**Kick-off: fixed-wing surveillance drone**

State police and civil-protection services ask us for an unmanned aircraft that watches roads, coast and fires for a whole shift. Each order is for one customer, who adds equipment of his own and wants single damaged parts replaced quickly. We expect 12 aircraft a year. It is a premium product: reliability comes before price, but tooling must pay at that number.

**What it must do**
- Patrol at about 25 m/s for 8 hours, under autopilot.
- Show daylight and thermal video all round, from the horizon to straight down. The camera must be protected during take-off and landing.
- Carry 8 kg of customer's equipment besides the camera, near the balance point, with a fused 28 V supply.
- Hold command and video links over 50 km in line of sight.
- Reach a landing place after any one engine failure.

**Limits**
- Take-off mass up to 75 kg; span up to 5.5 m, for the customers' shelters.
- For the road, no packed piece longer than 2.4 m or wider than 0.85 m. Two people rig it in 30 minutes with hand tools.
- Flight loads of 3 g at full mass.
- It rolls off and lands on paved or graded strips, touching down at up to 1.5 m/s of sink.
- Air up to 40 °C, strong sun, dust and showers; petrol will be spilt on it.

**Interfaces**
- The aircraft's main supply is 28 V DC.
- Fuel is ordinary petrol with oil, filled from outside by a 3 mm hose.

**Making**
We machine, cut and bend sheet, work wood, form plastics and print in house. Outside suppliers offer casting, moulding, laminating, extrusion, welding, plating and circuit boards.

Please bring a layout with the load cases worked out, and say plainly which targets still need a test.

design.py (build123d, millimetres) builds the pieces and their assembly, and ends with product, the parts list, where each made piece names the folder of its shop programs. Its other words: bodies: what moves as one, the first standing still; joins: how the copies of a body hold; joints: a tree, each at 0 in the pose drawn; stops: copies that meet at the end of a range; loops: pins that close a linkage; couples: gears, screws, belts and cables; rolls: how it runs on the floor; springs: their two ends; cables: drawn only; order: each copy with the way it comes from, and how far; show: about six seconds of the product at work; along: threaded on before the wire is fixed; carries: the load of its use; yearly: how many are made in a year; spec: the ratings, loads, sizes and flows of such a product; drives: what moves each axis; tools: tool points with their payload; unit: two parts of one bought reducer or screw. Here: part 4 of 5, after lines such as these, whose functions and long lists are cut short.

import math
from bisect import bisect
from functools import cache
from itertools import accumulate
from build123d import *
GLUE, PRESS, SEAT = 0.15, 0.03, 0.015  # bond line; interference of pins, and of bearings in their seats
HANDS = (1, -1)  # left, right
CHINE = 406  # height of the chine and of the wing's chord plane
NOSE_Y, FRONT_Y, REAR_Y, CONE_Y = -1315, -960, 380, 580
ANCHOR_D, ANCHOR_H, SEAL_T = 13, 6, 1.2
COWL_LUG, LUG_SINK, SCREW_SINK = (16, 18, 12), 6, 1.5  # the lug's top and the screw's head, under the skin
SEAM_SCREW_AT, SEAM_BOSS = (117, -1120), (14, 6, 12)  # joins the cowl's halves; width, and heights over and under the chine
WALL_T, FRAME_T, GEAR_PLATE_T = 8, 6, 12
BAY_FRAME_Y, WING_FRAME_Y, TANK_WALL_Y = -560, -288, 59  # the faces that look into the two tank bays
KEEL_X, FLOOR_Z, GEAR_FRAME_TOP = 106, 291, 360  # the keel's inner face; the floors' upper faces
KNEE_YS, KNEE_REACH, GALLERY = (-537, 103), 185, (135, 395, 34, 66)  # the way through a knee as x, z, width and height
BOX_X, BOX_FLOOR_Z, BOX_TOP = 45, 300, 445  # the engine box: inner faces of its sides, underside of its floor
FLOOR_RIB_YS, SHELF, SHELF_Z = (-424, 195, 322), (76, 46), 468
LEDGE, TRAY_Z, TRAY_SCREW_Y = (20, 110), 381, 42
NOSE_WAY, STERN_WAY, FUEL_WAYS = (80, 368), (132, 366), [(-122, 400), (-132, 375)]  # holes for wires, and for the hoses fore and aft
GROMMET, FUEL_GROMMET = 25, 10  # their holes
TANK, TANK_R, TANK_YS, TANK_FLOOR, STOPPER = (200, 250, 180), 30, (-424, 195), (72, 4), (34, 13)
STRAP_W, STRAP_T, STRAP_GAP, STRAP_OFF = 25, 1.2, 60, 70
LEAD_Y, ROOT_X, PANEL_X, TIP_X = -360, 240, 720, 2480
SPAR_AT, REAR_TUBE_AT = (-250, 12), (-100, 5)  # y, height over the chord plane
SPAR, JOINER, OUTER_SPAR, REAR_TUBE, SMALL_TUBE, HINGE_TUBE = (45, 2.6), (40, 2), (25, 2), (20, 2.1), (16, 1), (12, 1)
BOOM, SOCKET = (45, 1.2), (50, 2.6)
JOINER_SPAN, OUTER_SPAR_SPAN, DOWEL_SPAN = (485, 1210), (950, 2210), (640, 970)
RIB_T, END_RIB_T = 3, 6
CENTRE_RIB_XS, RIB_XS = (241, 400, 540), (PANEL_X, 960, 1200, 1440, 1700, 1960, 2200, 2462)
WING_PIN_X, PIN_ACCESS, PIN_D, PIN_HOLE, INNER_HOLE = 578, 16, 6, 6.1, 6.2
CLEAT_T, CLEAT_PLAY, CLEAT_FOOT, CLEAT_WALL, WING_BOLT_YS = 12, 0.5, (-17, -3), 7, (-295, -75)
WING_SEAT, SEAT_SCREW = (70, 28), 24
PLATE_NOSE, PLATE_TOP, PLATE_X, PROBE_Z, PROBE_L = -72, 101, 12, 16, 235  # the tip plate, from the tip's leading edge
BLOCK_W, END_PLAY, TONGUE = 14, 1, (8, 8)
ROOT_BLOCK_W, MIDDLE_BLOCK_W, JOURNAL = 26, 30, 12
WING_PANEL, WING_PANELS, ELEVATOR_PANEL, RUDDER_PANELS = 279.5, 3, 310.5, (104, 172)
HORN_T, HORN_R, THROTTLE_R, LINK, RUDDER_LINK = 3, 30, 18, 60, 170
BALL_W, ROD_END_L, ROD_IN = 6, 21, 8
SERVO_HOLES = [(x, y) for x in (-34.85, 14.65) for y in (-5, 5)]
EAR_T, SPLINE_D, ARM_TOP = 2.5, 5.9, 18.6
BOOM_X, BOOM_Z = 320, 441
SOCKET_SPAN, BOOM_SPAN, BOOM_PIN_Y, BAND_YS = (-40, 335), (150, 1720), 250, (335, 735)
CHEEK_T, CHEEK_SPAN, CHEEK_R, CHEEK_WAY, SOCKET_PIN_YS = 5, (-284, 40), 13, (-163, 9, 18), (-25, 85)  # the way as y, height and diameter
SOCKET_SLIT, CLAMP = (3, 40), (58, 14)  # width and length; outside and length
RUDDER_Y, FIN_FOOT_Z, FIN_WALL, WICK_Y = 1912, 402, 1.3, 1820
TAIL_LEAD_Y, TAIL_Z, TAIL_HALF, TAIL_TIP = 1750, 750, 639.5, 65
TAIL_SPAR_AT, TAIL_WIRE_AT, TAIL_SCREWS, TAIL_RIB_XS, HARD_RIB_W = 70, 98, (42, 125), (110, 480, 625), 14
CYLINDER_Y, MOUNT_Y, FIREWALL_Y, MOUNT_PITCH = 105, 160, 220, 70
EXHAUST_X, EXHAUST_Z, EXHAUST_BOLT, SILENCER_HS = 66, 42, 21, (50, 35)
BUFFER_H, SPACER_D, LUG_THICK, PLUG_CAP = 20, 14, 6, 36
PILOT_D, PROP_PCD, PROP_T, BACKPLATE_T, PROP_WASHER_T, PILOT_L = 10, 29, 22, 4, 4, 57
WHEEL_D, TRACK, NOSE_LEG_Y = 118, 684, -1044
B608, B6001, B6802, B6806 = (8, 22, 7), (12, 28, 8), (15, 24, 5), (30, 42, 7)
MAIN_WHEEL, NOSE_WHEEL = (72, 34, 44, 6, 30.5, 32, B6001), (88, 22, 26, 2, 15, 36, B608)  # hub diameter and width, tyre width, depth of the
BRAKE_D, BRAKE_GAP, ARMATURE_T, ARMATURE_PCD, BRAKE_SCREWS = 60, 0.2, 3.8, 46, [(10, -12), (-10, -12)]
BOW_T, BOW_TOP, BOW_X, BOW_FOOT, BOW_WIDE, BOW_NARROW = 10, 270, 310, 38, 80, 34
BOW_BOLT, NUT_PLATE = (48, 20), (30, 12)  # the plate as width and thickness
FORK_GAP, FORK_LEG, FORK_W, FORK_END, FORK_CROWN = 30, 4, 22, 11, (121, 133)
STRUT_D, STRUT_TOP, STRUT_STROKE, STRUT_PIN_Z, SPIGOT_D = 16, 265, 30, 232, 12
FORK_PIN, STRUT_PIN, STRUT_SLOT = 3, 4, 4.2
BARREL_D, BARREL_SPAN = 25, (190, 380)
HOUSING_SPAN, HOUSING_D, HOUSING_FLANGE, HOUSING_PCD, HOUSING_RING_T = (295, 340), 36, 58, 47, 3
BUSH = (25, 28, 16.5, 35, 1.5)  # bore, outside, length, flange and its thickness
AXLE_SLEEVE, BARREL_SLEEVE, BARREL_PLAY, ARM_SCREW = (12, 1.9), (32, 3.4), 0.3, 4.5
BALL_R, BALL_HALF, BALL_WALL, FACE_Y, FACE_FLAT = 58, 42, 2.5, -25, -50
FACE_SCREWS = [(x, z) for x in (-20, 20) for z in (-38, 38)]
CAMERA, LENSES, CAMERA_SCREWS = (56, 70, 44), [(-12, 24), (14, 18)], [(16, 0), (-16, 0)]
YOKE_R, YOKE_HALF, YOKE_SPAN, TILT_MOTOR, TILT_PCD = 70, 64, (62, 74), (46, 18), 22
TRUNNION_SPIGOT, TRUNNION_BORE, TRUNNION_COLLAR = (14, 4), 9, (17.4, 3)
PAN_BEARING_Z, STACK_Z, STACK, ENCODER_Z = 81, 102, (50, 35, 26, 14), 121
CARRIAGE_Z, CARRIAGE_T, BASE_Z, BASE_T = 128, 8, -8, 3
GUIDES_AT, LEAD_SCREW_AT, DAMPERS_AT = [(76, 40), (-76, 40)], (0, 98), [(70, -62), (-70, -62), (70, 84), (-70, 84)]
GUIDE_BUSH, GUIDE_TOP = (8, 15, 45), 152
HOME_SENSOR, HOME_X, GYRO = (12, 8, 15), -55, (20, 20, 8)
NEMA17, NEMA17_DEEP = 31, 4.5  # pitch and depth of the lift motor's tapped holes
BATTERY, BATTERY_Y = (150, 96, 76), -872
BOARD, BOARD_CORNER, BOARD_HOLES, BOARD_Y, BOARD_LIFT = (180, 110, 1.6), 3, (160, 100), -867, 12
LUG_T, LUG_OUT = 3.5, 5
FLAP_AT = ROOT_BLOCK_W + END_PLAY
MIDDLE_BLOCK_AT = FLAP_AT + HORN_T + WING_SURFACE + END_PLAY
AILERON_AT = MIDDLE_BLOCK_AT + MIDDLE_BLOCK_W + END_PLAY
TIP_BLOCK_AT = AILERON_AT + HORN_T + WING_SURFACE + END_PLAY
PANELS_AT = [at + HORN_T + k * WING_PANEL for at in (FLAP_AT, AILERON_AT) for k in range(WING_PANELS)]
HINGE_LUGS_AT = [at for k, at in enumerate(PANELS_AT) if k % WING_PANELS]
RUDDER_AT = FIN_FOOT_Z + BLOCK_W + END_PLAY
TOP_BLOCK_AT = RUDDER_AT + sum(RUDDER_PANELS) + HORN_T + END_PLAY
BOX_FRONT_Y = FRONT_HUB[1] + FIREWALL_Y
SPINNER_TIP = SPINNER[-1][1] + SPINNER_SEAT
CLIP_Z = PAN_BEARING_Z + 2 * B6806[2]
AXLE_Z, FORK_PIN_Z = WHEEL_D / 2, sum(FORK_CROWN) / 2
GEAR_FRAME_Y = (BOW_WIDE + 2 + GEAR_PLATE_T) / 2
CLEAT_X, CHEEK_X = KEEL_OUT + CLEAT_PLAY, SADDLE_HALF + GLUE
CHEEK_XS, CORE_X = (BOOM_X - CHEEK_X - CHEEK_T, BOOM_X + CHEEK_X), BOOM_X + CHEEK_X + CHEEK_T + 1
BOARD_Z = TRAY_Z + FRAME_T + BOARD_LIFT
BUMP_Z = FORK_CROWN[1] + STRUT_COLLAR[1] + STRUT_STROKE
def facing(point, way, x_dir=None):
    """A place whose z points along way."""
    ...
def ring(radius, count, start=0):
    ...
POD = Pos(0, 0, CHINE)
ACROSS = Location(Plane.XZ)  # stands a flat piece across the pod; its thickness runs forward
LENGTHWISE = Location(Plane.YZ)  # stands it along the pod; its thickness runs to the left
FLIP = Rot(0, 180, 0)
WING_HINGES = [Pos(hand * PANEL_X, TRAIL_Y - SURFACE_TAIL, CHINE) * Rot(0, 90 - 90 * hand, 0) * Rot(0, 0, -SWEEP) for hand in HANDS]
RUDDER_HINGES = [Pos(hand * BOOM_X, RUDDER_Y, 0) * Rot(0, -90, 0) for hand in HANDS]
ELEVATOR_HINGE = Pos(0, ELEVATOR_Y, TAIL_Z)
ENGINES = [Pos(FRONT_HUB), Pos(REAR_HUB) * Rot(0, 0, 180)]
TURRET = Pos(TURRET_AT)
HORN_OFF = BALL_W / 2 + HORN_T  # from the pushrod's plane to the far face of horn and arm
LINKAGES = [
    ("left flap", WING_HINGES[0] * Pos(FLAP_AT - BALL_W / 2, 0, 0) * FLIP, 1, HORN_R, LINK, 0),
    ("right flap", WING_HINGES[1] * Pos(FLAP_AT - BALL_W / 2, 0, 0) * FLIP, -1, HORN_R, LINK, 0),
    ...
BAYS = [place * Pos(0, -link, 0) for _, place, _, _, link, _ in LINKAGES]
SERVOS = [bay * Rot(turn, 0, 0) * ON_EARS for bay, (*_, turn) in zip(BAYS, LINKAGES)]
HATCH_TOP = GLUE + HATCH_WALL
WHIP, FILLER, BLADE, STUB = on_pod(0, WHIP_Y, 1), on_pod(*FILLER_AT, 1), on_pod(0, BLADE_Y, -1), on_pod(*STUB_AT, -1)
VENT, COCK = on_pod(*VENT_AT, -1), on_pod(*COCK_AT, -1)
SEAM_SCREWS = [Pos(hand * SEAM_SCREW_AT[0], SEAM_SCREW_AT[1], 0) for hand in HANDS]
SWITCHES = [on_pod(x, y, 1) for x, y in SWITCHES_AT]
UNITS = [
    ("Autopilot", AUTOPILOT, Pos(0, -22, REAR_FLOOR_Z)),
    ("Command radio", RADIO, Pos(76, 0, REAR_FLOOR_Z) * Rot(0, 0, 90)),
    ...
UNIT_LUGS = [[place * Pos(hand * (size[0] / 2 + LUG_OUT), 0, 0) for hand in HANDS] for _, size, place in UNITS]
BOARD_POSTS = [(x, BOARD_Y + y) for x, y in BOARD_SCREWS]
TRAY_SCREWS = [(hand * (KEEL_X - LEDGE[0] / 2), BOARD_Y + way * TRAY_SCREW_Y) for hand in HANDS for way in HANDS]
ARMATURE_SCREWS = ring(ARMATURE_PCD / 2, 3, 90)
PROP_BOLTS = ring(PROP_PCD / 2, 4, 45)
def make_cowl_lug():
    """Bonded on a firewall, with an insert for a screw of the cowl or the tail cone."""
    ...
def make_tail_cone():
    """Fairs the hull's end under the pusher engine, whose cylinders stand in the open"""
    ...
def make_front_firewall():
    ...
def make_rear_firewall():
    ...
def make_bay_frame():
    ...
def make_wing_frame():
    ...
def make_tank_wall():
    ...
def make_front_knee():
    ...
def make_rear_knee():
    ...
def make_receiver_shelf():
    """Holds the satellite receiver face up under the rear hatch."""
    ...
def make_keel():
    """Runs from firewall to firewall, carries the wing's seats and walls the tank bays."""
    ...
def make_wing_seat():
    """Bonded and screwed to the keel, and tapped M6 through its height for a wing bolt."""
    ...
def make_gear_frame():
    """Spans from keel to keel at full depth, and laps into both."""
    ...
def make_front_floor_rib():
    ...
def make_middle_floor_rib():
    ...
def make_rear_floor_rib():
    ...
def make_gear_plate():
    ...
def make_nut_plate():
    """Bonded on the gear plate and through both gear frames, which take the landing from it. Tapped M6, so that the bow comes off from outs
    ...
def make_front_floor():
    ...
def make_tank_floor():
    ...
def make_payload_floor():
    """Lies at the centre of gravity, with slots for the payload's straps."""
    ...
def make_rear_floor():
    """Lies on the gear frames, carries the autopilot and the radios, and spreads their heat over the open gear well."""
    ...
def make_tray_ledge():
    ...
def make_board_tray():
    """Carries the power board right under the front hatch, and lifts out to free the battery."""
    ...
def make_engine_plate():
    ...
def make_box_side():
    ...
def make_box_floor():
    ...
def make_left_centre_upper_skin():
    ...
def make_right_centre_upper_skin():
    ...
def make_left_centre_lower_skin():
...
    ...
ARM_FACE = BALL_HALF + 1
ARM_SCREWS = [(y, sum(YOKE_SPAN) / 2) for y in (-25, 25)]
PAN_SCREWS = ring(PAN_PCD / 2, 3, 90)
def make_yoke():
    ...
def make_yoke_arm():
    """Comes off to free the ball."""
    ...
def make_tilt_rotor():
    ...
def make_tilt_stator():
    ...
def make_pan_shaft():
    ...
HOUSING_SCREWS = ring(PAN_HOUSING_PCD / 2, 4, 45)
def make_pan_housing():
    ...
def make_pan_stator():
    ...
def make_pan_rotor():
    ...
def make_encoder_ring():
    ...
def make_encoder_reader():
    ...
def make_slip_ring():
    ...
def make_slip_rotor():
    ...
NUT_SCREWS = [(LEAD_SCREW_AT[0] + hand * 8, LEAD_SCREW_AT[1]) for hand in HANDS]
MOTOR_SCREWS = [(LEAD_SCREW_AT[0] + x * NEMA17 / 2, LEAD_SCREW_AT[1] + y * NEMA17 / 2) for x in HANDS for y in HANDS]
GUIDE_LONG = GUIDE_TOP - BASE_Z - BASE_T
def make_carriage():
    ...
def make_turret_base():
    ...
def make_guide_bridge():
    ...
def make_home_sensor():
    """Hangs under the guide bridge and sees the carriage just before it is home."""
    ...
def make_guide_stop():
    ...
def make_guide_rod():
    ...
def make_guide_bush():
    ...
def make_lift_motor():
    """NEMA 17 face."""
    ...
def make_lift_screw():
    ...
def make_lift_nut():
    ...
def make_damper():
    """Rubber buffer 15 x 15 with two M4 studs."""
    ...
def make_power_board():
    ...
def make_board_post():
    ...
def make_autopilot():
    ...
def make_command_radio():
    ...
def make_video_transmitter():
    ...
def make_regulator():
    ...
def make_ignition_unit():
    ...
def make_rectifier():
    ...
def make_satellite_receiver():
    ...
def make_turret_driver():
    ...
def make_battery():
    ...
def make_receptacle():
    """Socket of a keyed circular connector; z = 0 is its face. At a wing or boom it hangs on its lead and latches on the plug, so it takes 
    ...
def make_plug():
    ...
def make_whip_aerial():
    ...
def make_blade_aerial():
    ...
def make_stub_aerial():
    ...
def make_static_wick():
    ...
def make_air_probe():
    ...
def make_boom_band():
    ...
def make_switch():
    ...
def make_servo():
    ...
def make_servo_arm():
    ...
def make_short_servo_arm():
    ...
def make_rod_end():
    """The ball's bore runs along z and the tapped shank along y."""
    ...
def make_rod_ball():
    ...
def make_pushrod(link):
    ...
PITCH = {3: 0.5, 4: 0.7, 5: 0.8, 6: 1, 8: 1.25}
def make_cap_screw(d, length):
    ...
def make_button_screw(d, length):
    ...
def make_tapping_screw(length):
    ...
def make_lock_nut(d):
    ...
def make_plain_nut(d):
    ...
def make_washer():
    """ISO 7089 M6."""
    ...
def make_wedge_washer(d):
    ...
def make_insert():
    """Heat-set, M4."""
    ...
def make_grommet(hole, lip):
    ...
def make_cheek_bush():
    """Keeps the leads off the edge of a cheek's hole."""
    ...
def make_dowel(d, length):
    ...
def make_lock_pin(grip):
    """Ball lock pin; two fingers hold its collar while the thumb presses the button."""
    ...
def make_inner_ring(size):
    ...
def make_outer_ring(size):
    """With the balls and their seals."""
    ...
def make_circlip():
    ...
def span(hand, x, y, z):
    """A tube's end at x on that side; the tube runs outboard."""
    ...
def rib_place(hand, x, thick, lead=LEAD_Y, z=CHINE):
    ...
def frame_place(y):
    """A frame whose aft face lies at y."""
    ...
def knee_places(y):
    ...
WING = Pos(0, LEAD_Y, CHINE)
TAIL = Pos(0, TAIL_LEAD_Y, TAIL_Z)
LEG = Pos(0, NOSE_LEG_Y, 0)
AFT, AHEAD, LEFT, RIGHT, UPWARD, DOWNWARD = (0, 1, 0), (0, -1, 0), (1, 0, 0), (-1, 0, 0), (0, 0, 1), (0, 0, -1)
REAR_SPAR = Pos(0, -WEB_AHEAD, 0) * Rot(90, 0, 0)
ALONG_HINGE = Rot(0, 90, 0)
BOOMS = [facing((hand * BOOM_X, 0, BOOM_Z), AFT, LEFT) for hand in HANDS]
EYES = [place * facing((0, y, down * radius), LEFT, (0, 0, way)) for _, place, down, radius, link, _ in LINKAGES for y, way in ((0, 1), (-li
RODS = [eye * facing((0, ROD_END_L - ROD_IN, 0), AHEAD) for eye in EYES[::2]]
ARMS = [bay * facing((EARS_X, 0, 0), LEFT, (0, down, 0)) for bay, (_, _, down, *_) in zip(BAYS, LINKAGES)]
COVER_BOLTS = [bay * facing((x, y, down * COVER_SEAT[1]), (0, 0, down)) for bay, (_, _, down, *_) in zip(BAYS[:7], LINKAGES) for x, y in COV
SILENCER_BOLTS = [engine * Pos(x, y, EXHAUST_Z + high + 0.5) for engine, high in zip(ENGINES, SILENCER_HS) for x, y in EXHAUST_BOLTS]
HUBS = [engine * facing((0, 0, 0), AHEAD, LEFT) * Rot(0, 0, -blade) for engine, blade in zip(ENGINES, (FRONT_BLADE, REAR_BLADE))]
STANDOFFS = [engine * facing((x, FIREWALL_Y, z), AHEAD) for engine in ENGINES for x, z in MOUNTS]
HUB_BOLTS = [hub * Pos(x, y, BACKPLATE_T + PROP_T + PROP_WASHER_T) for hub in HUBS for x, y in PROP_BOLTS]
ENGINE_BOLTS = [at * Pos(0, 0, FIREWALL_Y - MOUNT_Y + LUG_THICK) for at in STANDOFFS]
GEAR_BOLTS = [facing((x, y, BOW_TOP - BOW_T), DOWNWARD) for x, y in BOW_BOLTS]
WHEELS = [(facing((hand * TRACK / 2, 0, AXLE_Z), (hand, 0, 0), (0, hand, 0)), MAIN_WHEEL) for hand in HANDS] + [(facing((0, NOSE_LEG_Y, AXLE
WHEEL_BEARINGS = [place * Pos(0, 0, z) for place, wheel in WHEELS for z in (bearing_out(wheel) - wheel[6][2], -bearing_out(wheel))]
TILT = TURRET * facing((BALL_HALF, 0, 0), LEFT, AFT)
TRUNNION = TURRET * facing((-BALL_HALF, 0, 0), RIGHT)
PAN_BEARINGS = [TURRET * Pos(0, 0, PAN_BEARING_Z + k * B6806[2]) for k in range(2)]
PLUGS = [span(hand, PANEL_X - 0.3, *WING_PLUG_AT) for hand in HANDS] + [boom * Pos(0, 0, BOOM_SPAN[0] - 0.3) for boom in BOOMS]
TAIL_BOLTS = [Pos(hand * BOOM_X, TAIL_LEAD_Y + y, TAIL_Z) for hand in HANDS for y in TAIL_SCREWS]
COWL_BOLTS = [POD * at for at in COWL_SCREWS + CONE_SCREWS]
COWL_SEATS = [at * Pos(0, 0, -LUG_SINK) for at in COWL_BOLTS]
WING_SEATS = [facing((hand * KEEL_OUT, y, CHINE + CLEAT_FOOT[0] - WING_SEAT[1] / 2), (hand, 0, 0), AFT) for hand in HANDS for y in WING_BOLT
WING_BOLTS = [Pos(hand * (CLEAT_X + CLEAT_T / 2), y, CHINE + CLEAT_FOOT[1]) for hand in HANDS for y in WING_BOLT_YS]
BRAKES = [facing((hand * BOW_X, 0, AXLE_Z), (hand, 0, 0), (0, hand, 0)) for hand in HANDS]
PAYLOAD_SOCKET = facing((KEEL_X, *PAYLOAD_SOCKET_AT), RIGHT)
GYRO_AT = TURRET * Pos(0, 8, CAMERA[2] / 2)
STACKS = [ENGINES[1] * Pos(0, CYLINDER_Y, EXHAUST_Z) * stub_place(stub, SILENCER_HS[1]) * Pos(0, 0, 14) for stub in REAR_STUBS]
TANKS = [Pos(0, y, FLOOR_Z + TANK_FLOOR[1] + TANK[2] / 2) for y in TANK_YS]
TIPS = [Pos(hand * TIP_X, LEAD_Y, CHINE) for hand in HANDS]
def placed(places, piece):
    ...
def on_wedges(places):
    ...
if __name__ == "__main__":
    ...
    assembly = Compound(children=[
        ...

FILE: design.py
        *placed(COWL_SEATS, make_cowl_lug()),  # Cowl lug
        *placed(COWL_SEATS + [POD * at * Pos(0, 0, -GLUE / 2) for at in SEAM_SCREWS], make_insert()),  # Cowl insert
        *placed([at * Pos(0, 0, -SCREW_SINK) for at in COWL_BOLTS] + [POD * at * Pos(0, 0, SEAM_BOSS[1]) for at in SEAM_SCREWS], make_button_screw(4, 12)),  # Cowl screw
        POD * make_tail_cone(),  # Tail cone-1
        frame_place(FRONT_Y + WALL_T) * make_front_firewall(),  # Front firewall-1
        frame_place(REAR_Y) * make_rear_firewall(),  # Rear firewall-1
        *placed([facing((hand * NOSE_WAY[0], FRONT_Y, NOSE_WAY[1]), AFT) for hand in HANDS] + [facing((STERN_WAY[0], REAR_Y - WALL_T, STERN_WAY[1]), AFT)], make_grommet(GROMMET, 2)),  # Grommet
        *placed([facing((x, y, z), AFT) for (x, z), y in zip(FUEL_WAYS, (FRONT_Y, REAR_Y - WALL_T))], make_grommet(FUEL_GROMMET, 1)),  # Fuel grommet
        frame_place(BAY_FRAME_Y) * make_bay_frame(),  # Bay frame-1
        frame_place(WING_FRAME_Y + FRAME_T) * make_wing_frame(),  # Wing frame-1
        frame_place(TANK_WALL_Y) * make_tank_wall(),  # Tank wall-1
        *placed(knee_places(KNEE_YS[0]), make_front_knee()),  # Front knee
        *placed(knee_places(KNEE_YS[1]), make_rear_knee()),  # Rear knee
        Pos(0, 0, SHELF_Z - FRAME_T) * make_receiver_shelf(),  # Receiver shelf-1
        *placed([rib_place(hand, KEEL_X, FRAME_T, 0) for hand in HANDS], make_keel()),  # Keel
        *placed(WING_SEATS, make_wing_seat()),  # Wing seat
        *placed([seat * Pos(way * SEAT_SCREW, 0, -FRAME_T) * FLIP for seat in WING_SEATS for way in HANDS], make_button_screw(4, 16)),  # Seat screw
        frame_place(FLOOR_RIB_YS[0] + FRAME_T / 2) * make_front_floor_rib(),  # Front floor rib-1
        frame_place(FLOOR_RIB_YS[1] + FRAME_T / 2) * make_middle_floor_rib(),  # Middle floor rib-1
        frame_place(FLOOR_RIB_YS[2] + FRAME_T / 2) * make_rear_floor_rib(),  # Rear floor rib-1
        *placed([frame_place(way * GEAR_FRAME_Y + GEAR_PLATE_T / 2) for way in HANDS], make_gear_frame()),  # Gear frame
        Pos(0, 0, BOW_TOP) * make_gear_plate(),  # Gear plate-1
        *placed([Pos(hand * BOW_BOLT[0], 0, BOW_TOP + GEAR_PLATE_T) for hand in HANDS], make_nut_plate()),  # Nut plate
        Pos(0, 0, FLOOR_Z - FRAME_T) * make_front_floor(),  # Front floor-1
        *placed([Pos(0, y, FLOOR_Z) for y in TANK_YS], make_tank_floor()),  # Tank floor
        Pos(0, 0, FLOOR_Z - FRAME_T) * make_payload_floor(),  # Payload floor-1
        Pos(0, 0, GEAR_FRAME_TOP) * make_rear_floor(),  # Rear floor-1
        *placed([Pos(hand * (KEEL_X - LEDGE[0] / 2), BOARD_Y, TRAY_Z - GEAR_PLATE_T) for hand in HANDS], make_tray_ledge()),  # Tray ledge
        Pos(0, 0, TRAY_Z) * make_board_tray(),  # Board tray-1
        *placed([Pos(x, y, TRAY_Z + FRAME_T) for x, y in TRAY_SCREWS], make_tapping_screw(16)),  # Tray screw
        frame_place(BOX_FRONT_Y + WALL_T) * make_engine_plate(),  # Engine plate-1
        *placed([rib_place(hand, BOX_X, FRAME_T, 0) for hand in HANDS], make_box_side()),  # Box side
        Pos(0, 0, BOX_FLOOR_Z) * make_box_floor(),  # Box floor-1
        # Centre wing
        facing((0.5 - PANEL_X, SPAR_AT[0], CHINE + SPAR_AT[1]), LEFT, AFT) * make_centre_spar(),  # Centre spar-1
        *placed([span(hand, CLEAT_X, *REAR_TUBE_AT) for hand in HANDS], make_rear_tube()),  # Rear tube
        *placed([rib_place(hand, CLEAT_X, CLEAT_T, 0) for hand in HANDS], make_wing_cleat()),  # Wing cleat
        *placed(on_wedges(WING_BOLTS), make_cap_screw(6, 35)),  # Wing bolt
        *placed([rib_place(hand, x, RIB_T) for hand in HANDS for x in CENTRE_RIB_XS], make_centre_rib()),  # Centre rib
        *placed([rib_place(hand, PANEL_X - 0.5 - END_RIB_T, END_RIB_T) for hand in HANDS], make_joint_rib()),  # Joint rib
        *placed([POD * Pos(hand * BOOM_X, 0, 0) for hand in HANDS], make_boom_saddle()),  # Boom saddle
        *placed([rib_place(hand, x, CHEEK_T, 0) for hand in HANDS for x in CHEEK_XS], make_boom_cheek()),  # Boom cheek
        *placed([facing((hand * BOOM_X - 30, y, BOOM_Z), LEFT) for hand in HANDS for y in SOCKET_PIN_YS], make_dowel(PIN_D, 60)),  # Socket pin
        *placed([span(hand, x, *CHEEK_WAY[:2]) for hand in HANDS for x in CHEEK_XS], make_cheek_bush()),  # Cheek bush
        *placed([WING * Pos(hand * (CENTRE_RIB_XS[0] + CENTRE_STRIP / 2), 0, 0) for hand in HANDS], make_centre_nose_strip()),  # Centre nose strip
        *placed([WING * Pos(hand * (CORE_X + PANEL_X - 0.5) / 2, 0, 0) for hand in HANDS], make_trailing_wedge()),  # Trailing wedge
        WING * make_left_centre_core(),  # Left centre core-1
        WING * make_right_centre_core(),  # Right centre core-1
        WING * make_left_centre_upper_skin(),  # Left centre upper skin-1
        WING * make_right_centre_upper_skin(),  # Right centre upper skin-1
        WING * make_left_centre_lower_skin(),  # Left centre lower skin-1
        WING * make_right_centre_lower_skin(),  # Right centre lower skin-1
        # Outer panels
        *placed([span(hand, JOINER_SPAN[0], *SPAR_AT) for hand in HANDS], make_joiner()),  # Joiner
        *placed([span(hand, OUTER_SPAR_SPAN[0], *SPAR_AT) for hand in HANDS], make_outer_spar()),  # Outer spar
        *placed([span(hand, x, *SPAR_AT) for hand in HANDS for x in (OUTER_SPAR_SPAN[0], JOINER_SPAN[1] - GEAR_PLATE_T)], make_spar_ring()),  # Spar ring
        *placed([span(hand, DOWEL_SPAN[0], *REAR_TUBE_AT) for hand in HANDS], make_wing_dowel()),  # Wing dowel
        *placed([rib_place(hand, RIB_XS[0], END_RIB_T) for hand in HANDS], make_wing_rib_1()),  # Wing rib 1
        *placed([rib_place(hand, RIB_XS[1], RIB_T) for hand in HANDS], make_wing_rib_2()),  # Wing rib 2
        *placed([rib_place(hand, RIB_XS[2], RIB_T) for hand in HANDS], make_wing_rib_3()),  # Wing rib 3
        *placed([rib_place(hand, RIB_XS[3], RIB_T) for hand in HANDS], make_wing_rib_4()),  # Wing rib 4
        *placed([rib_place(hand, RIB_XS[4], RIB_T) for hand in HANDS], make_wing_rib_5()),  # Wing rib 5
        *placed([rib_place(hand, RIB_XS[5], RIB_T) for hand in HANDS], make_wing_rib_6()),  # Wing rib 6
        *placed([rib_place(hand, RIB_XS[6], RIB_T) for hand in HANDS], make_wing_rib_7()),  # Wing rib 7
        *placed([rib_place(hand, RIB_XS[7], RIB_T) for hand in HANDS], make_wing_rib_8()),  # Wing rib 8
        *placed([hinge * REAR_SPAR for hinge in WING_HINGES], make_wing_rear_spar()),  # Wing rear spar
        WING * make_left_outer_upper_skin(),  # Left outer upper skin-1
        WING * make_right_outer_upper_skin(),  # Right outer upper skin-1
        WING * make_left_outer_lower_skin(),  # Left outer lower skin-1
        WING * make_right_outer_lower_skin(),  # Right outer lower skin-1
        WING * make_left_nose_strip(),  # Left nose strip-1
        WING * make_right_nose_strip(),  # Right nose strip-1
        WING * make_left_outer_core(),  # Left outer core-1
        WING * make_right_outer_core(),  # Right outer core-1
        TIPS[0] * make_left_wing_tip(),  # Left wing tip-1
        TIPS[1] * make_right_wing_tip(),  # Right wing tip-1
        *placed([tip * facing((hand * PLATE_X, PLATE_NOSE + 14, PROBE_Z), AFT) for tip, hand in zip(TIPS, HANDS)], make_air_probe()),  # Air probe
        *placed([POD * facing((hand * WING_PIN_X, SPAR_AT[0], SPAR_AT[1] - SPAR[0] / 2), DOWNWARD, LEFT) for hand in HANDS], make_lock_pin(SPAR[0])),  # Wing pin
        *placed(WING_HINGES, make_root_block()),  # Root block
        *placed([hinge * Pos(MIDDLE_BLOCK_AT, 0, 0) for hinge in WING_HINGES], make_middle_block()),  # Middle block
        *placed([hinge * Pos(TIP_BLOCK_AT, 0, 0) for hinge in WING_HINGES], make_tip_block()),  # Tip block
        *placed([hinge * Pos(at, 0, 0) for hinge in WING_HINGES for at in PANELS_AT], make_wing_surface()),  # Wing surface
        *placed([hinge * Pos(at, 0, 0) for hinge in WING_HINGES for at in HINGE_LUGS_AT], make_hinge_lug()),  # Hinge lug
        *placed([hinge * Pos(at - JOURNAL, 0, 0) * ALONG_HINGE for at in (FLAP_AT, AILERON_AT) for hinge in WING_HINGES], make_wing_hinge_tube()),  # Wing hinge tube
        # Booms and tail
        *placed([boom * Pos(0, 0, SOCKET_SPAN[0]) for boom in BOOMS], make_boom_socket()),  # Boom socket
        *placed([boom * Pos(0, 0, BOOM_SPAN[0]) for boom in BOOMS], make_boom()),  # Boom
        *placed([boom * Pos(0, 0, SOCKET_SPAN[1] - CLAMP[1] - 1) for boom in BOOMS], make_boom_clamp()),  # Boom clamp
        *placed([boom * Pos(0, 0, BOOM_SPAN[0]) for boom in BOOMS], make_boom_disc()),  # Boom disc
        *placed([boom * Pos(0, 0, y) for boom in BOOMS for y in BAND_YS], make_boom_band()),  # Boom band
        *placed([facing((hand * (BOOM_X - SOCKET[0] / 2), BOOM_PIN_Y, BOOM_Z), (-hand, 0, 0), AFT) for hand in HANDS], make_lock_pin(SOCKET[0])),  # Boom pin
        *placed(PLUGS, make_receptacle()),  # Receptacle
        *placed(PLUGS, make_plug()),  # Plug
        Pos(BOOM_X, RUDDER_Y, 0) * make_left_fin(),  # Left fin-1
        Pos(-BOOM_X, RUDDER_Y, 0) * make_right_fin(),  # Right fin-1
        *placed([Pos(hand * BOOM_X, WICK_Y, FIN_FOOT_Z) for hand in HANDS], make_static_wick()),  # Static wick
        *placed([hinge * REAR_SPAR for hinge in RUDDER_HINGES], make_fin_rear_spar()),  # Fin rear spar
        *placed([hinge * Pos(z, 0, 0) for hinge in RUDDER_HINGES for z in (FIN_FOOT_Z, TOP_BLOCK_AT)] + [ELEVATOR_HINGE * Pos(hand * BOOM_X - BLOCK_W / 2, 0, 0) for hand in HANDS], make_hinge_block()),  # Hinge block
        *placed([hinge * Pos(RUDDER_AT, 0, 0) for hinge in RUDDER_HINGES], make_lower_rudder_panel()),  # Lower rudder panel
        *placed([hinge * Pos(RUDDER_AT + RUDDER_PANELS[0] + HORN_T, 0, 0) for hinge in RUDDER_HINGES], make_upper_rudder_panel()),  # Upper rudder panel
        *placed([hinge * Pos(RUDDER_AT - JOURNAL, 0, 0) * ALONG_HINGE for hinge in RUDDER_HINGES], make_rudder_tube()),  # Rudder tube
        TAIL * make_tail_upper_skin(),  # Tail upper skin-1
        TAIL * make_tail_lower_skin(),  # Tail lower skin-1
        TAIL * make_tail_nose_strip(),  # Tail nose strip-1
        facing((-TAIL_RIB_XS[-1] - 5, TAIL_LEAD_Y + TAIL_SPAR_AT, TAIL_Z), LEFT) * make_tail_spar(),  # Tail spar-1
        *placed([rib_place(hand, x, RIB_T, TAIL_LEAD_Y, TAIL_Z) for hand in HANDS for x in TAIL_RIB_XS], make_tail_rib()),  # Tail rib
        *placed([rib_place(hand, BOOM_X - HARD_RIB_W / 2, HARD_RIB_W, TAIL_LEAD_Y, TAIL_Z) for hand in HANDS], make_hard_rib()),  # Hard rib
        ELEVATOR_HINGE * REAR_SPAR * make_tail_rear_spar(),  # Tail rear spar-1
        *placed([TAIL * Rot(0, 90 - 90 * hand, 0) * Pos(TAIL_HALF, 0, 0) for hand in HANDS], make_tail_tip()),  # Tail tip
        *placed([ELEVATOR_HINGE * Rot(0, 90 - 90 * hand, 0) * Pos(x, 0, 0) for hand in HANDS for x in (HORN_T / 2, BOOM_X + BLOCK_W / 2 + END_PLAY)], make_elevator_panel()),  # Elevator panel
        ELEVATOR_HINGE * Pos(2 - TAIL_HALF, 0, 0) * ALONG_HINGE * make_elevator_tube(),  # Elevator tube-1
        *placed([at * Pos(0, 0, -16) for at in TAIL_BOLTS], make_insert()),  # Fin insert
        *placed([at * Pos(0, 0, 8) for at in TAIL_BOLTS], make_cap_screw(4, 30)),  # Tail screw
        # Servos and linkages, in the order of LINKAGES
        *placed(BAYS[:4] + BAYS[6:7], make_servo_frame()),  # Servo frame
        BAYS[0] * make_left_flap_cover(),  # Left flap cover-1
        BAYS[1] * make_right_flap_cover(),  # Right flap cover-1
        BAYS[2] * make_left_aileron_cover(),  # Left aileron cover-1
        BAYS[3] * make_right_aileron_cover(),  # Right aileron cover-1
        BAYS[4] * make_left_rudder_cover(),  # Left rudder cover-1
        BAYS[5] * make_right_rudder_cover(),  # Right rudder cover-1
        BAYS[6] * make_elevator_cover(),  # Elevator cover-1
        *placed(COVER_BOLTS, make_tapping_screw(9.5)),  # Cover screw
        *placed(SERVOS[7:], make_servo_cradle()),  # Servo cradle
        *placed(SERVOS, make_servo()),  # Servo
        *placed([servo * Pos(x, y, EAR_T) for servo in SERVOS for x, y in SERVO_HOLES], make_tapping_screw(9.5)),  # Servo screw
        *placed(ARMS[:8], make_servo_arm()),  # Servo arm
        *placed(ARMS[8:], make_short_servo_arm()),  # Short servo arm
        *placed([place * facing((-BALL_W / 2 - HORN_T * (down < 0), 0, 0), (-down, 0, 0), AFT) for _, place, down, *_ in LINKAGES[:7]], make_horn()),  # Horn
        *placed(EYES, make_rod_end()),  # Rod end
        *placed(EYES, make_rod_ball()),  # Rod ball
        *placed(RODS[:4] + RODS[6:], make_pushrod(LINK)),  # Pushrod
        *placed(RODS[4:6], make_pushrod(RUDDER_LINK)),  # Rudder pushrod
        *placed([eye * facing((0, ROD_END_L, 0), AFT, UPWARD) * Rot(0, 0, 30) for eye in EYES], make_plain_nut(3)),  # Rod nut
        *placed([eye * Pos(0, 0, BALL_W / 2) for eye in EYES], make_button_screw(3, 14)),  # Link screw
        *placed([eye * FLIP * Pos(0, 0, HORN_OFF) for eye in EYES], make_lock_nut(3)),  # Link nut
        # Engines
        *placed(ENGINES, make_engine()),  # Engine
        *placed(HUBS, make_crank()),  # Crank
        *placed([place for _, place, *_ in LINKAGES[8:]], make_throttle()),  # Throttle
        *placed(STANDOFFS, make_isolator()),  # Isolator
        *placed([at * Pos(0, 0, BUFFER_H) for at in STANDOFFS], make_engine_spacer()),  # Engine spacer
        *placed(ENGINE_BOLTS + GEAR_BOLTS + WING_BOLTS, make_wedge_washer(6)),  # Large wedge washer
        *placed(on_wedges(ENGINE_BOLTS), make_cap_screw(6, 20)),  # Engine screw
        *placed([at * FLIP * Pos(0, 0, WALL_T) for at in STANDOFFS], make_washer()),  # Washer
        *placed([at * FLIP * Pos(0, 0, WALL_T + 1.6) for at in STANDOFFS], make_lock_nut(6)),  # Lock nut
        *placed([ENGINES[0] * Pos(0, CYLINDER_Y, EXHAUST_Z) * Rot(0, 0, turn) for turn in (0, 180)], make_front_silencer()),  # Front silencer
        ENGINES[1] * Pos(0, CYLINDER_Y, EXHAUST_Z) * make_rear_silencer(),  # Rear silencer-1
        *placed(STACKS, make_exhaust_stack()),  # Exhaust stack
        *placed(HUB_BOLTS + SILENCER_BOLTS, make_wedge_washer(5)),  # Small wedge washer
        *placed(on_wedges(SILENCER_BOLTS[:4]), make_cap_screw(5, 60)),  # Front silencer screw
        *placed(on_wedges(SILENCER_BOLTS[4:]), make_cap_screw(5, 45)),  # Rear silencer screw
        *placed(HUBS, make_backplate()),  # Backplate
        HUBS[0] * Pos(0, 0, BACKPLATE_T) * make_tractor_propeller(),  # Tractor propeller-1
        HUBS[1] * Pos(0, 0, BACKPLATE_T) * make_pusher_propeller(),  # Pusher propeller-1
        *placed([hub * Pos(0, 0, BACKPLATE_T + PROP_T) for hub in HUBS], make_prop_washer()),  # Prop washer
        *placed(on_wedges(HUB_BOLTS), make_cap_screw(5, 40)),  # Prop bolt
        *placed([hub * Pos(0, 0, PILOT_L) for hub in HUBS], make_spinner_post()),  # Spinner post
        *placed(HUBS, make_spinner()),  # Spinner
        *placed([hub * Pos(0, 0, SPINNER_TIP) for hub in HUBS], make_button_screw(5, 50)),  # Spinner screw
        *placed(TANKS, make_tank()),  # Tank
        *placed([Pos(0, y - way * STRAP_OFF, FLOOR_Z + TANK_FLOOR[1]) * ACROSS for y in TANK_YS for way in HANDS], make_tank_strap()),  # Tank strap
        POD * FILLER * make_filler(),  # Filler-1
        POD * VENT * make_vent(),  # Vent-1
        POD * COCK * make_fuel_cock(),  # Fuel cock-1
        # Landing gear
        Pos() * make_main_bow(),  # Main bow-1

        *placed(on_wedges(GEAR_BOLTS), make_cap_screw(6, 35)),  # Bow bolt
        *placed(BRAKES, make_brake_magnet()),  # Brake magnet
        *placed([brake * Pos(x, y, -BOW_T) * FLIP for brake in BRAKES for x, y in BRAKE_SCREWS], make_button_screw(4, 16)),  # Magnet screw
        *placed([place * Pos(0, 0, -bearing_out(wheel)) for place, wheel in WHEELS[:2]], make_brake_armature()),  # Brake armature
        *placed([place * Pos(x, y, bearing_out(wheel)) for place, wheel in WHEELS[:2] for x, y in ARMATURE_SCREWS], make_button_screw(3, 25)),  # Armature screw
        *placed([place for place, _ in WHEELS[:2]], make_main_hub()),  # Main hub
        *placed([place for place, _ in WHEELS[:2]], make_main_tyre()),  # Main tyre
        WHEELS[2][0] * make_nose_hub(),  # Nose hub-1
        WHEELS[2][0] * make_nose_tyre(),  # Nose tyre-1
        *placed(WHEEL_BEARINGS[:4], make_outer_ring(B6001)),  # Main bearing outer
        *placed(WHEEL_BEARINGS[:4], make_inner_ring(B6001)),  # Main bearing inner
        *placed(WHEEL_BEARINGS[4:], make_outer_ring(B608)),  # Wheel bearing outer
        *placed(WHEEL_BEARINGS[4:], make_inner_ring(B608)),  # Wheel bearing inner
        *placed([place * Pos(0, 0, B6001[2] - bearing_out(wheel)) for place, wheel in WHEELS[:2]], make_main_inner_sleeve()),  # Main inner sleeve
        *placed([place * Pos(0, 0, BOW_X - TRACK / 2) for place, _ in WHEELS[:2]], make_main_outer_sleeve()),  # Main outer sleeve
        WHEELS[2][0] * Pos(0, 0, B608[2] - bearing_out(NOSE_WHEEL)) * make_nose_inner_sleeve(),  # Nose inner sleeve-1
        *placed([WHEELS[2][0] * Pos(0, 0, z) for z in (bearing_out(NOSE_WHEEL), -FORK_GAP / 2)], make_nose_outer_sleeve()),  # Nose outer sleeve
        *placed([place * Pos(0, 0, bearing_out(wheel)) for place, wheel in WHEELS[:2]], make_cap_screw(12, 70)),  # Main axle
        WHEELS[2][0] * Pos(0, 0, FORK_GAP / 2 + FORK_LEG) * make_button_screw(8, 50),  # Nose axle-1
        *placed([place * FLIP * Pos(0, 0, TRACK / 2 - BOW_X + BOW_T) for place, _ in WHEELS[:2]], make_lock_nut(12)),  # Main axle nut
        WHEELS[2][0] * FLIP * Pos(0, 0, FORK_GAP / 2 + FORK_LEG) * make_lock_nut(8),  # Axle nut-1
        LEG * Pos(0, 0, AXLE_Z) * ACROSS * make_fork(),  # Fork-1
        LEG * facing((0, -10, FORK_PIN_Z), AFT) * make_dowel(FORK_PIN, 20),  # Fork pin-1
        LEG * make_strut(),  # Strut-1
        LEG * Pos(0, 0, STRUT_TOP) * make_leg_spring(),  # Leg spring-1
        LEG * make_barrel(),  # Barrel-1
        LEG * Pos(0, 0, BUMP_Z) * make_bump_ring(),  # Bump ring-1
        LEG * facing((0, -12, STRUT_PIN_Z), AFT) * make_dowel(STRUT_PIN, 24),  # Strut pin-1
        LEG * make_leg_housing(),  # Leg housing-1
        *placed([LEG * Pos(0, 0, HOUSING_SPAN[0]) * FLIP, LEG * Pos(0, 0, HOUSING_SPAN[1])], make_leg_bush()),  # Leg bush
        LEG * Pos(0, 0, BOX_FLOOR_Z + WALL_T) * make_housing_ring(),  # Housing ring-1
        *placed([LEG * Pos(x, y, BOX_FLOOR_Z + WALL_T + HOUSING_RING_T) for x, y in ring(HOUSING_PCD / 2, 4, 45)], make_button_screw(4, 16)),  # Housing screw
        LEG * Pos(0, 0, HOUSING_SPAN[1] + BUSH[4] + BARREL_PLAY) * make_barrel_sleeve(),  # Barrel sleeve-1
        LEG * Pos(0, 0, BARREL_SPAN[1]) * make_steering_arm(),  # Steering arm-1
        *placed([LEG * Pos(0, way * ARM_SCREW, BARREL_SPAN[1] + HORN_T) for way in HANDS], make_cap_screw(4, 12)),  # Steering screw
        # Camera turret
        *placed([TURRET * Pos(x, y, BASE_Z - 15) for x, y in DAMPERS_AT], make_damper()),  # Damper
        *placed([TURRET * Pos(x, y, BASE_Z - 15 - FRAME_T) * FLIP for x, y in DAMPERS_AT], make_plain_nut(4)),  # Floor nut
        *placed([TURRET * Pos(x, y, BASE_Z + BASE_T) for x, y in DAMPERS_AT], make_lock_nut(4)),  # Damper nut
        TURRET * Pos(0, 0, BASE_Z) * make_turret_base(),  # Turret base-1
        *placed([TURRET * Pos(x, y, BASE_Z + BASE_T) for x, y in GUIDES_AT], make_guide_rod()),  # Guide rod
        *placed([TURRET * Pos(x, y, BASE_Z + BASE_T) for x, y in GUIDES_AT], make_guide_stop()),  # Guide stop
        TURRET * Pos(0, GUIDES_AT[0][1], GUIDE_TOP) * make_guide_bridge(),  # Guide bridge-1
        TURRET * Pos(HOME_X, GUIDES_AT[0][1], GUIDE_TOP) * make_home_sensor(),  # Home sensor-1
        *placed([TURRET * Pos(x, y, z) * turn for z, turn in ((BASE_Z, FLIP), (GUIDE_TOP + BASE_T, Rot(0, 0, 0))) for x, y in GUIDES_AT], make_button_screw(4, 10)),  # Guide screw
        TURRET * Pos(*LEAD_SCREW_AT, BASE_Z) * make_lift_motor(),  # Lift motor-1
        TURRET * Pos(*LEAD_SCREW_AT, BASE_Z) * make_lift_screw(),  # Lift screw-1
        TURRET * Pos(*LEAD_SCREW_AT, CARRIAGE_Z) * make_lift_nut(),  # Lift nut-1
        *placed([TURRET * Pos(x, y, BASE_Z + BASE_T) for x, y in MOTOR_SCREWS], make_cap_screw(3, 6)),  # Motor screw
        *placed([TURRET * Pos(x, y, CARRIAGE_Z + CARRIAGE_T) for x, y in NUT_SCREWS], make_cap_screw(3, 12)),  # Nut screw
        TURRET * Pos(0, 0, CARRIAGE_Z) * make_carriage(),  # Carriage-1
        *placed([TURRET * Pos(x, y, GUIDE_TOP - GUIDE_BUSH[2]) for x, y in GUIDES_AT], make_guide_bush()),  # Guide bush
        TURRET * make_pan_housing(),  # Pan housing-1
        *placed([TURRET * Pos(x, y, CARRIAGE_Z + CARRIAGE_T) for x, y in HOUSING_SCREWS], make_cap_screw(3, 16)),  # Carriage screw
        *placed(PAN_BEARINGS, make_outer_ring(B6806)),  # Pan bearing outer
        *placed(PAN_BEARINGS, make_inner_ring(B6806)),  # Pan bearing inner
        TURRET * make_pan_shaft(),  # Pan shaft-1
        TURRET * Pos(0, 0, CLIP_Z) * make_circlip(),  # Circlip-1
        TURRET * Pos(0, 0, STACK_Z) * make_pan_stator(),  # Pan stator-1
        TURRET * Pos(0, 0, STACK_Z) * make_pan_rotor(),  # Pan rotor-1
        TURRET * Pos(0, 0, ENCODER_Z) * make_encoder_ring(),  # Encoder ring-1
        TURRET * Pos(0, 0, ENCODER_Z + 3) * make_encoder_reader(),  # Encoder reader-1
        TURRET * make_slip_ring(),  # Slip ring-1
        TURRET * make_slip_rotor(),  # Slip ring rotor-1
        TURRET * make_yoke(),  # Yoke-1
        *placed([TURRET * facing((x, y, sum(YOKE_SPAN) / 2), DOWNWARD) for x, y in PAN_SCREWS], make_cap_screw(3, 10)),  # Yoke screw
        TURRET * make_yoke_arm(),  # Yoke arm-1
        *placed([TURRET * facing((-ARM_FACE, y, z), RIGHT) for y, z in ARM_SCREWS], make_insert()),  # Yoke insert
        *placed([TURRET * facing((-ARM_FACE - 6, y, z), RIGHT) for y, z in ARM_SCREWS], make_cap_screw(4, 12)),  # Arm screw
        TRUNNION * make_trunnion(),  # Trunnion-1
        TRUNNION * Pos(0, 0, -TRUNNION_SPIGOT[1]) * make_trunnion_grommet(),  # Trunnion grommet-1
        TRUNNION * Pos(0, 0, TRUNNION_COLLAR[1]) * make_outer_ring(B6802),  # Tilt bearing outer-1
        TRUNNION * Pos(0, 0, TRUNNION_COLLAR[1]) * make_inner_ring(B6802),  # Tilt bearing inner-1
        TILT * make_tilt_stator(),  # Tilt stator-1
        TILT * make_tilt_rotor(),  # Tilt rotor-1
        *placed([TILT * Pos(x, y, z) * turn for z, turn in ((YOKE_HALF - BALL_HALF, Rot(0, 0, 0)), (-4, FLIP)) for x, y in TILT_SCREWS], make_button_screw(3, 8)),  # Tilt screw
        TURRET * make_camera_shell(),  # Camera shell-1
        TURRET * make_camera(),  # Camera-1
        GYRO_AT * make_gyro(),  # Gyro-1
        *placed([TURRET * facing((x, CAMERA[1] / 2 + 4, z), AFT) for x, z in CAMERA_SCREWS], make_button_screw(3, 10)),  # Camera screw
        TURRET * make_camera_face(),  # Camera face-1
        *placed([TURRET * facing((x, FACE_Y - 3, z), AHEAD) for x, z in FACE_SCREWS], make_tapping_screw(9.5)),  # Face screw
        TURRET * facing((LENSES[0][0], FACE_FLAT, 0), AFT) * make_daylight_window(),  # Daylight window-1
        TURRET * facing((LENSES[1][0], FACE_FLAT, 0), AFT) * make_thermal_window(),  # Thermal window-1
        # Electrics
        Pos(0, BATTERY_Y, FLOOR_Z) * make_battery(),  # Battery-1
        *placed([Pos(hand * STRAP_GAP / 2, BATTERY_Y, FLOOR_Z) * LENGTHWISE for hand in HANDS], make_battery_strap()),  # Battery strap
        Pos(0, BOARD_Y, BOARD_Z) * make_power_board(),  # Power board-1
        *placed([Pos(x, y, TRAY_Z + FRAME_T) for x, y in BOARD_POSTS], make_board_post()),  # Board post
        *placed([facing((x, y, TRAY_Z), DOWNWARD) for x, y in BOARD_POSTS], make_button_screw(3, 10)),  # Post screw
        *placed([Pos(x, y, BOARD_Z + BOARD[2]) for x, y in BOARD_POSTS], make_button_screw(3, 8)),  # Board screw
        UNITS[0][2] * make_autopilot(),  # Autopilot-1
        UNITS[1][2] * make_command_radio(),  # Command radio-1
        UNITS[2][2] * make_video_transmitter(),  # Video transmitter-1
        *placed([place for _, _, place in UNITS[3:5]], make_regulator()),  # Servo regulator
        PAYLOAD_SOCKET * make_receptacle(),  # Payload socket-1
        *placed([place for _, _, place in UNITS[5:7]], make_ignition_unit()),  # Ignition unit
        UNITS[7][2] * make_rectifier(),  # Rectifier-1
        UNITS[8][2] * make_satellite_receiver(),  # Satellite receiver-1
        UNITS[9][2] * make_turret_driver(),  # Turret driver-1
        *placed([lug * Pos(0, 0, LUG_T) for lugs in UNIT_LUGS for lug in lugs], make_tapping_screw(9.5)),  # Unit screw
        *placed([POD * at for at in SWITCHES[:2]], make_switch()),  # Ignition switch
        POD * SWITCHES[2] * make_switch(),  # Master switch-1
        *placed([POD * at * Pos(0, 0, 0.02) for at in SWITCHES], make_plain_nut(6)),  # Switch nut
        POD * WHIP * Pos(0, 0, HATCH_TOP) * make_whip_aerial(),  # Whip aerial-1
        POD * BLADE * make_blade_aerial(),  # Blade aerial-1
        POD * STUB * make_stub_aerial(),  # Stub aerial-1
    ])


# ======== The product


def c(name, *numbers):
    """Names of copies; the first, if no number is given."""
    return [f"{name}-{n}" for n in numbers or (1,)]


def run(name, last, first=1):
    return c(name, *range(first, last + 1))


def one(*names):
    return [f"{name}-1" for name in names]


def nth(n, *names):
    return [f"{name}-{n}" for name in names]


def xyz(point):
    return [round(v, 4) for v in Vector(point)]


def origin(place):
    return xyz(place.position)


def way_of(place, local=UPWARD, length=1):
    return xyz(((place * Pos(local)).position - place.position) * length)


def put(copies, way=None, travel=0):
    return {"put": copies, "from": xyz(way), "travel": travel} if way else {"put": copies}


def by_path(copies, *moves):
    return {"put": copies, "path": [xyz(move) for move in moves]}


def each(copies, places, travel, local=UPWARD):
    """One step a copy, along the axis of its place."""
    return [put([name], way_of(place, local), travel) for name, place in zip(copies, places)]


def group(name, *steps):
    return {"group": name, "steps": list(steps)}


def joined(how, firsts, seconds):
    return [[a, b, how] for a in firsts for b in seconds]


def paired(how, firsts, seconds):
    return [[a, b, how] for a, b in zip(firsts, seconds, strict=True)]


def thread(d, start, end, male=False, pitch=None):
    return {"male": male, "d": d, "pitch": pitch or PITCH[d], "from": xyz(start), "to": xyz(end)}


def tapped(d, spots, top, bottom):
    return [thread(d, (x, y, top), (x, y, bottom)) for x, y in spots]


def made(material, finish, *names):
    return {name: {"folder": name.lower().replace(" ", "_"), "material": material, "finish": finish} for name in names}


def bought(what, material, finish, grams, **more):
    return {"bought": what, "material": material, "finish": finish, "grams": grams, **more}


def standard(what, *names):
    return {name: {"bought": what} for name in names}


SIDES = ("Left", "Right")
WHITE, ALLOY, BLACK = "white paint", "aluminium", "black plastic"
AL6061, AL7075 = "aluminium 6061-T6", "aluminium 7075-T6"
ENGINE = "petrol aero motor, two-stroke flat twin engine 60 cc, 4 kW at 7000 rpm, with carburettor, Hall sensor and 200 W alternator"
SERVO = "hobby servo standard 65 g, digital, 270 deg, 3.2 N m, 7.4 V"
ROD_END = "rod end M3, female, 3 mm ball"
LIFT_UNIT = "stepper motor NEMA 17, 1.5 A, 0.4 N m, with lead screw Tr8x2 x 150 and nut"
PAN_MOTOR = "frameless motor 50 x 14, 24 V, 0.42 N m"
REAR_SILENCER = "silencer for a 60 cc flat twin, with two stacks"
TILT_UNIT = "gimbal motor 46 x 18 with bearings and encoder, 24 V, 0.2 N m"
ENCODER, SLIP_RING = "magnetic ring encoder 34 x 20, 18 bit", "capsule slip ring 12.4, 18 ways, 2 A"
BRAKE = "electromagnetic brake 60 x 21, 24 V 10 W, 4 N m, with its armature on a leaf spring"
CONNECTOR = "keyed circular connector 16, push-pull latch, 12 ways, 5 A, plug and cable socket"
CORE_RESIN = "two-part polyurethane resin, expands and sets rigid at 32 kg/m3"

COVERS = [f"{side} {surface} cover" for surface in ("flap", "aileron", "rudder") for side in SIDES] + ["Elevator cover"]

PIECES = {
    **made("PET", WHITE, "Lower shell", "Upper shell", "Wing deck", "Rear deck", "Front hatch", "Rear hatch"),
    **made("PET", WHITE, "Tail upper skin", "Tail lower skin"),
    **made("PET", "white plastic", "Left nose strip", "Right nose strip", "Centre nose strip", "Tail nose strip"),
    **made("PET", WHITE, *[f"{side} {part} {face} skin" for side in SIDES for part in ("centre", "outer") for face in ("upper", "lower")]),
    **made("PA12", WHITE, "Cowl", "Lower cowl", "Tail cone", "Boom saddle", "Left fin", "Right fin", "Left wing tip", "Right wing tip", "Tail tip", "Root block", "Middle block", "Tip block", "Hinge block"),
    **made("PA12", WHITE, "Wing surface", "Hinge lug", "Elevator panel", "Lower rudder panel", "Upper rudder panel", *COVERS),
    **made("PA12", "light grey plastic", "Deck tab", "Cowl lug", "Hard rib", "Servo frame", "Servo cradle", "Camera shell", "Camera face", "Yoke", "Yoke arm"),
    **made("plywood", "plywood", "Front firewall", "Rear firewall", "Bay frame", "Wing frame", "Keel", "Gear frame", "Gear plate", "Front floor", "Tank floor"),
    **made("plywood", "plywood", "Engine plate", "Box side", "Box floor", "Centre rib", "Joint rib", "Tail rib", *[f"Wing rib {n + 1}" for n in range(len(RIB_XS))]),
    **made("plywood", "plywood", "Wing rear spar", "Tail rear spar", "Fin rear spar", "Spar ring", "Boom disc", "Tank wall", "Front knee", "Rear knee"),
    **made("plywood", "plywood", "Front floor rib", "Middle floor rib", "Rear floor rib", "Receiver shelf", "Payload floor", "Tray ledge", "Board tray"),
    **made("spruce", "spruce", "Trailing wedge"),
    **made(AL7075, ALLOY, "Centre spar", "Joiner", "Outer spar", "Main bow", "Fork", "Wing cleat", "Wing seat"),
    **made(AL7075, WHITE, "Boom cheek"),
    **made(AL6061, ALLOY, "Rear tube", "Wing dowel", "Tail spar", "Wing hinge tube", "Elevator tube", "Rudder tube", "Steering arm", "Engine spacer", "Backplate", "Prop washer", "Spinner post"),
    **made("aluminium 5052-H32", ALLOY, "Spinner"),
    **made(AL6061, ALLOY, "Main hub", "Nose hub", "Nose inner sleeve", "Nose outer sleeve", "Barrel", "Barrel sleeve", "Leg housing", "Housing ring", "Nut plate", "Rear floor"),
    **made(AL6061, ALLOY, "Turret base", "Guide stop", "Guide bridge", "Carriage", "Pan housing", "Pan shaft", "Trunnion"),
    **made(AL6061, WHITE, "Boom", "Boom socket", "Horn"),
    **made("alloy steel 42CrMo4", "chrome", "Strut"),
    **made("alloy steel 42CrMo4", "zinc steel", "Main inner sleeve", "Main outer sleeve"),
    **made("spring steel", "steel", "Leg spring"),
    **made("FR4", "green", "Power board"),
    "Engine": bought(ENGINE, ALLOY, ALLOY, 1800, threads=tapped(5, EXHAUST_BOLTS, EXHAUST_Z, EXHAUST_Z - 16)),
    "Crank": bought(ENGINE, "steel", "steel", 220, threads=tapped(5, PROP_BOLTS, 0, -12) + tapped(5, [(0, 0)], PILOT_L, PILOT_L - 16)),
    "Throttle": bought(ENGINE, "steel", "zinc steel", 10, threads=[thread(3, (-BALL_W / 2, 0, THROTTLE_R), (-HORN_OFF, 0, THROTTLE_R))]),
    "Front silencer": bought("silencer for one 30 cc cylinder", ALLOY, "black paint", 120),
    "Rear silencer": bought(REAR_SILENCER, ALLOY, ALLOY, 180),
    "Exhaust stack": bought(REAR_SILENCER, "steel", "blackened steel", 18),
    "Tractor propeller": bought("carbon propeller 570 x 250, two blades", "carbon fibre", BLACK, 150),
    "Pusher propeller": bought("carbon pusher propeller 495 x 380, two blades", "carbon fibre", BLACK, 120),
    "Isolator": bought("rubber buffer mount 20 x 20 M6, two studs 18 mm", "rubber and steel", "black rubber", 23, threads=[thread(6, (0, 0, 0), (0, 0, -18), True), thread(6, (0, 0, BUFFER_H), (0, 0, BUFFER_H + 18), True)]),
    "Damper": bought("rubber buffer mount 15 x 15 M4, two studs 10 mm", "rubber and steel", "black rubber", 9, threads=[thread(4, (0, 0, 0), (0, 0, -10), True), thread(4, (0, 0, 15), (0, 0, 25), True)]),
    "Tank": bought("petrol tank 8 l with top stopper, breather, weighted pickup and filter", "HDPE", "white plastic", 480),
    "Tank strap": bought("webbing strap 25 with buckle", "fabric", "black fabric", 28),
    "Battery strap": bought("webbing strap 25 with buckle, short", "fabric", "black fabric", 16),
    "Filler": bought("fuel filler valve for 3 mm hose", ALLOY, ALLOY, 6),
    "Vent": bought("tank vent nipple for 3 mm hose, 30 long", ALLOY, ALLOY, 1),
    "Fuel cock": bought("fuel cock with a fill port and two outlets, for 3 mm hose", ALLOY, ALLOY, 14),
    **dict.fromkeys(("Left outer core", "Right outer core"), bought(CORE_RESIN, "polyurethane resin", "yellow plastic", 500)),
    **dict.fromkeys(("Left centre core", "Right centre core"), bought(CORE_RESIN, "polyurethane resin", "yellow plastic", 180)),
    "Brake magnet": bought(BRAKE, "steel", "blackened steel", 270, threads=tapped(4, BRAKE_SCREWS, 0, 8)),
    "Brake armature": bought(BRAKE, "steel", "steel", 60, threads=tapped(3, ARMATURE_SCREWS, 0, -ARMATURE_T)),
    "Bump ring": bought("bump stop ring 25 x 16.4 x 17, cellular polyurethane", "rubber", "black rubber", 3),
    "Boom clamp": bought("slit clamp collar 50 x 14 with its M5 screw", ALLOY, ALLOY, 36),
    "Main tyre": bought("tyre 118 x 44 for a 72 rim", "rubber", "black rubber", 190),
    "Nose tyre": bought("tyre 118 x 26 for an 88 rim", "rubber", "black rubber", 95),
    "Grommet": bought("rubber grommet for a 25 hole in an 8 wall", "rubber NBR", "black rubber", 3),
    "Fuel grommet": bought("rubber grommet for a 10 hole in an 8 wall", "rubber NBR", "black rubber", 1),
    "Cheek bush": bought("nylon cable bush for an 18 hole in a 5 wall", "PA6", BLACK, 0.4),
    "Trunnion grommet": bought("rubber sleeve 9 x 7 x 13", "rubber NBR", "black rubber", 0.4),
    "Leg bush": bought("flanged plain bush 25 x 28 x 16.5, flange 35, plastic", "PA6", "dark grey plastic", 3.7),
    "Boom band": bought("rubber sleeve 45 x 12", "rubber", "#6b5a45 rubber", 3),
    "Wing pin": bought("ball lock pin 6 x 45, button handle with finger collar, stainless, 16 kN double shear", "stainless steel", "stainless steel", 26),
    "Boom pin": bought("ball lock pin 6 x 50, button handle with finger collar, stainless, 16 kN double shear", "stainless steel", "stainless steel", 27),
    "Sealing washer": bought("rubber sealing washer 3 x 6.5 x 1.5", "rubber NBR", "grey rubber", 0.1),
    "Small wedge washer": bought("wedge-lock washer pair M5, 5.4 x 9 x 1.8", "steel", "zinc steel", 0.5),
    "Large wedge washer": bought("wedge-lock washer pair M6, 6.5 x 10.8 x 1.8", "steel", "zinc steel", 0.7),
    "Anchor nut": bought("bond-on anchor nut M3", "stainless steel", "stainless steel", 2, threads=tapped(3, [(0, 0)], 0, -ANCHOR_H)),
    "Board post": bought("hexagon spacer M3 x 12, tapped through", "brass", "brass", 2, threads=tapped(3, [(0, 0)], BOARD_LIFT, 0)),
    "Servo": bought(SERVO, ALLOY, BLACK, 61),
    "Servo arm": bought(SERVO, ALLOY, ALLOY, 5, threads=tapped(3, [(0, HORN_R)], ARM_TOP, ARM_TOP - HORN_T)),
    "Short servo arm": bought(SERVO, ALLOY, ALLOY, 4, threads=tapped(3, [(0, THROTTLE_R)], ARM_TOP, ARM_TOP - HORN_T)),
    "Rod end": bought(ROD_END, ALLOY, ALLOY, 2, threads=[thread(3, (0, ROD_END_L, 0), (0, ROD_END_L - 10, 0))]),
    "Rod ball": bought(ROD_END, "steel", "steel", 1.5),
    "Lift motor": bought(LIFT_UNIT, "steel", "black paint", 280, threads=tapped(3, [(x * NEMA17 / 2, y * NEMA17 / 2) for x in HANDS for y in HANDS], 0, -NEMA17_DEEP)),
    "Lift screw": bought(LIFT_UNIT, "stainless steel", "stainless steel", 55),
    "Lift nut": bought(LIFT_UNIT, "brass", "brass", 12, threads=tapped(3, [(8, 0), (-8, 0)], 0, -3.5)),
    "Guide rod": bought("ground shaft 8 h7 x 157, tapped M4 at both ends", "hardened steel", "steel", 60, threads=tapped(4, [(0, 0)], 0, 10) + tapped(4, [(0, 0)], GUIDE_LONG, GUIDE_LONG - 10)),
    "Guide bush": bought("linear ball bush 8 x 15 x 45, long, 431 N", "steel", "steel", 31),
    "Pan stator": bought(PAN_MOTOR, "steel", "copper", 85),
    "Pan rotor": bought(PAN_MOTOR, "steel", "steel", 35),
    "Tilt stator": bought(TILT_UNIT, ALLOY, "black paint", 48, threads=tapped(3, TILT_SCREWS, TILT_MOTOR[1], TILT_MOTOR[1] - 6)),
    "Tilt rotor": bought(TILT_UNIT, ALLOY, "black paint", 47, threads=tapped(3, TILT_SCREWS, 0, 6)),
    "Encoder ring": bought(ENCODER, "ferrite", "dark grey plastic", 7),
    "Encoder reader": bought(ENCODER, "FR4", "green plastic", 6),
    "Slip ring": bought(SLIP_RING, "ABS", BLACK, 8),
    "Slip ring rotor": bought(SLIP_RING, "ABS", BLACK, 3),
    "Circlip": bought("external circlip DIN 471 30 x 1.5", "spring steel", "blackened steel", 3.3, flexible=True),
    "Camera": bought("daylight zoom and thermal camera block, 18 to 32 V 8 W", ALLOY, "black paint", 290, threads=[thread(3, (x, CAMERA[1] / 2, z), (x, CAMERA[1] / 2 - 7, z)) for x, z in CAMERA_SCREWS]),
    "Gyro": bought("three-axis rate gyro module, 5 V 0.3 W", ALLOY, "black paint", 8),
    "Home sensor": bought("inductive proximity sensor, factor 1, 3 mm range on aluminium, 10 to 30 V", "PA6", BLACK, 5),
    "Daylight window": bought("coated glass window 24 x 1.5", "glass", "clear", 1.7),
    "Thermal window": bought("germanium window 18 x 1.5", "glass", "dark grey plastic", 2),
    "Battery": bought("lithium-ion battery 6S 21.6 V 16 Ah, 40 A, with protection, thermistor and enable input", "ABS", "blue plastic", 2150),
    "Autopilot": bought("autopilot with inertial unit, barometer and compass, 9 to 36 V 5 W", ALLOY, "black paint", 120),
    "Command radio": bought("command radio 900 MHz 1 W, 9 to 36 V 6 W", ALLOY, "black paint", 90),
    "Video transmitter": bought("video transmitter 2.4 GHz 2 W, 9 to 36 V 15 W", ALLOY, "black paint", 110),
    "Servo regulator": bought("step-down regulator 18 to 36 V to 7.4 V, 10 A, 20 A peak, with an ideal-diode output for parallel use", ALLOY, ALLOY, 45),
    "Ignition unit": bought("capacitor discharge ignition for two cylinders, 9 to 36 V 8 W, with speed output", ALLOY, ALLOY, 150),
    "Rectifier": bought("rectifier and regulator for two alternators, 28 V 400 W", ALLOY, "black paint", 190),
    "Satellite receiver": bought("satellite receiver with patch aerial, 5 V 0.5 W", "ABS", BLACK, 35),
    "Turret driver": bought("gyro-stabilised gimbal and stepper driver, three axes, 28 V 3 A an axis", ALLOY, "black paint", 80),
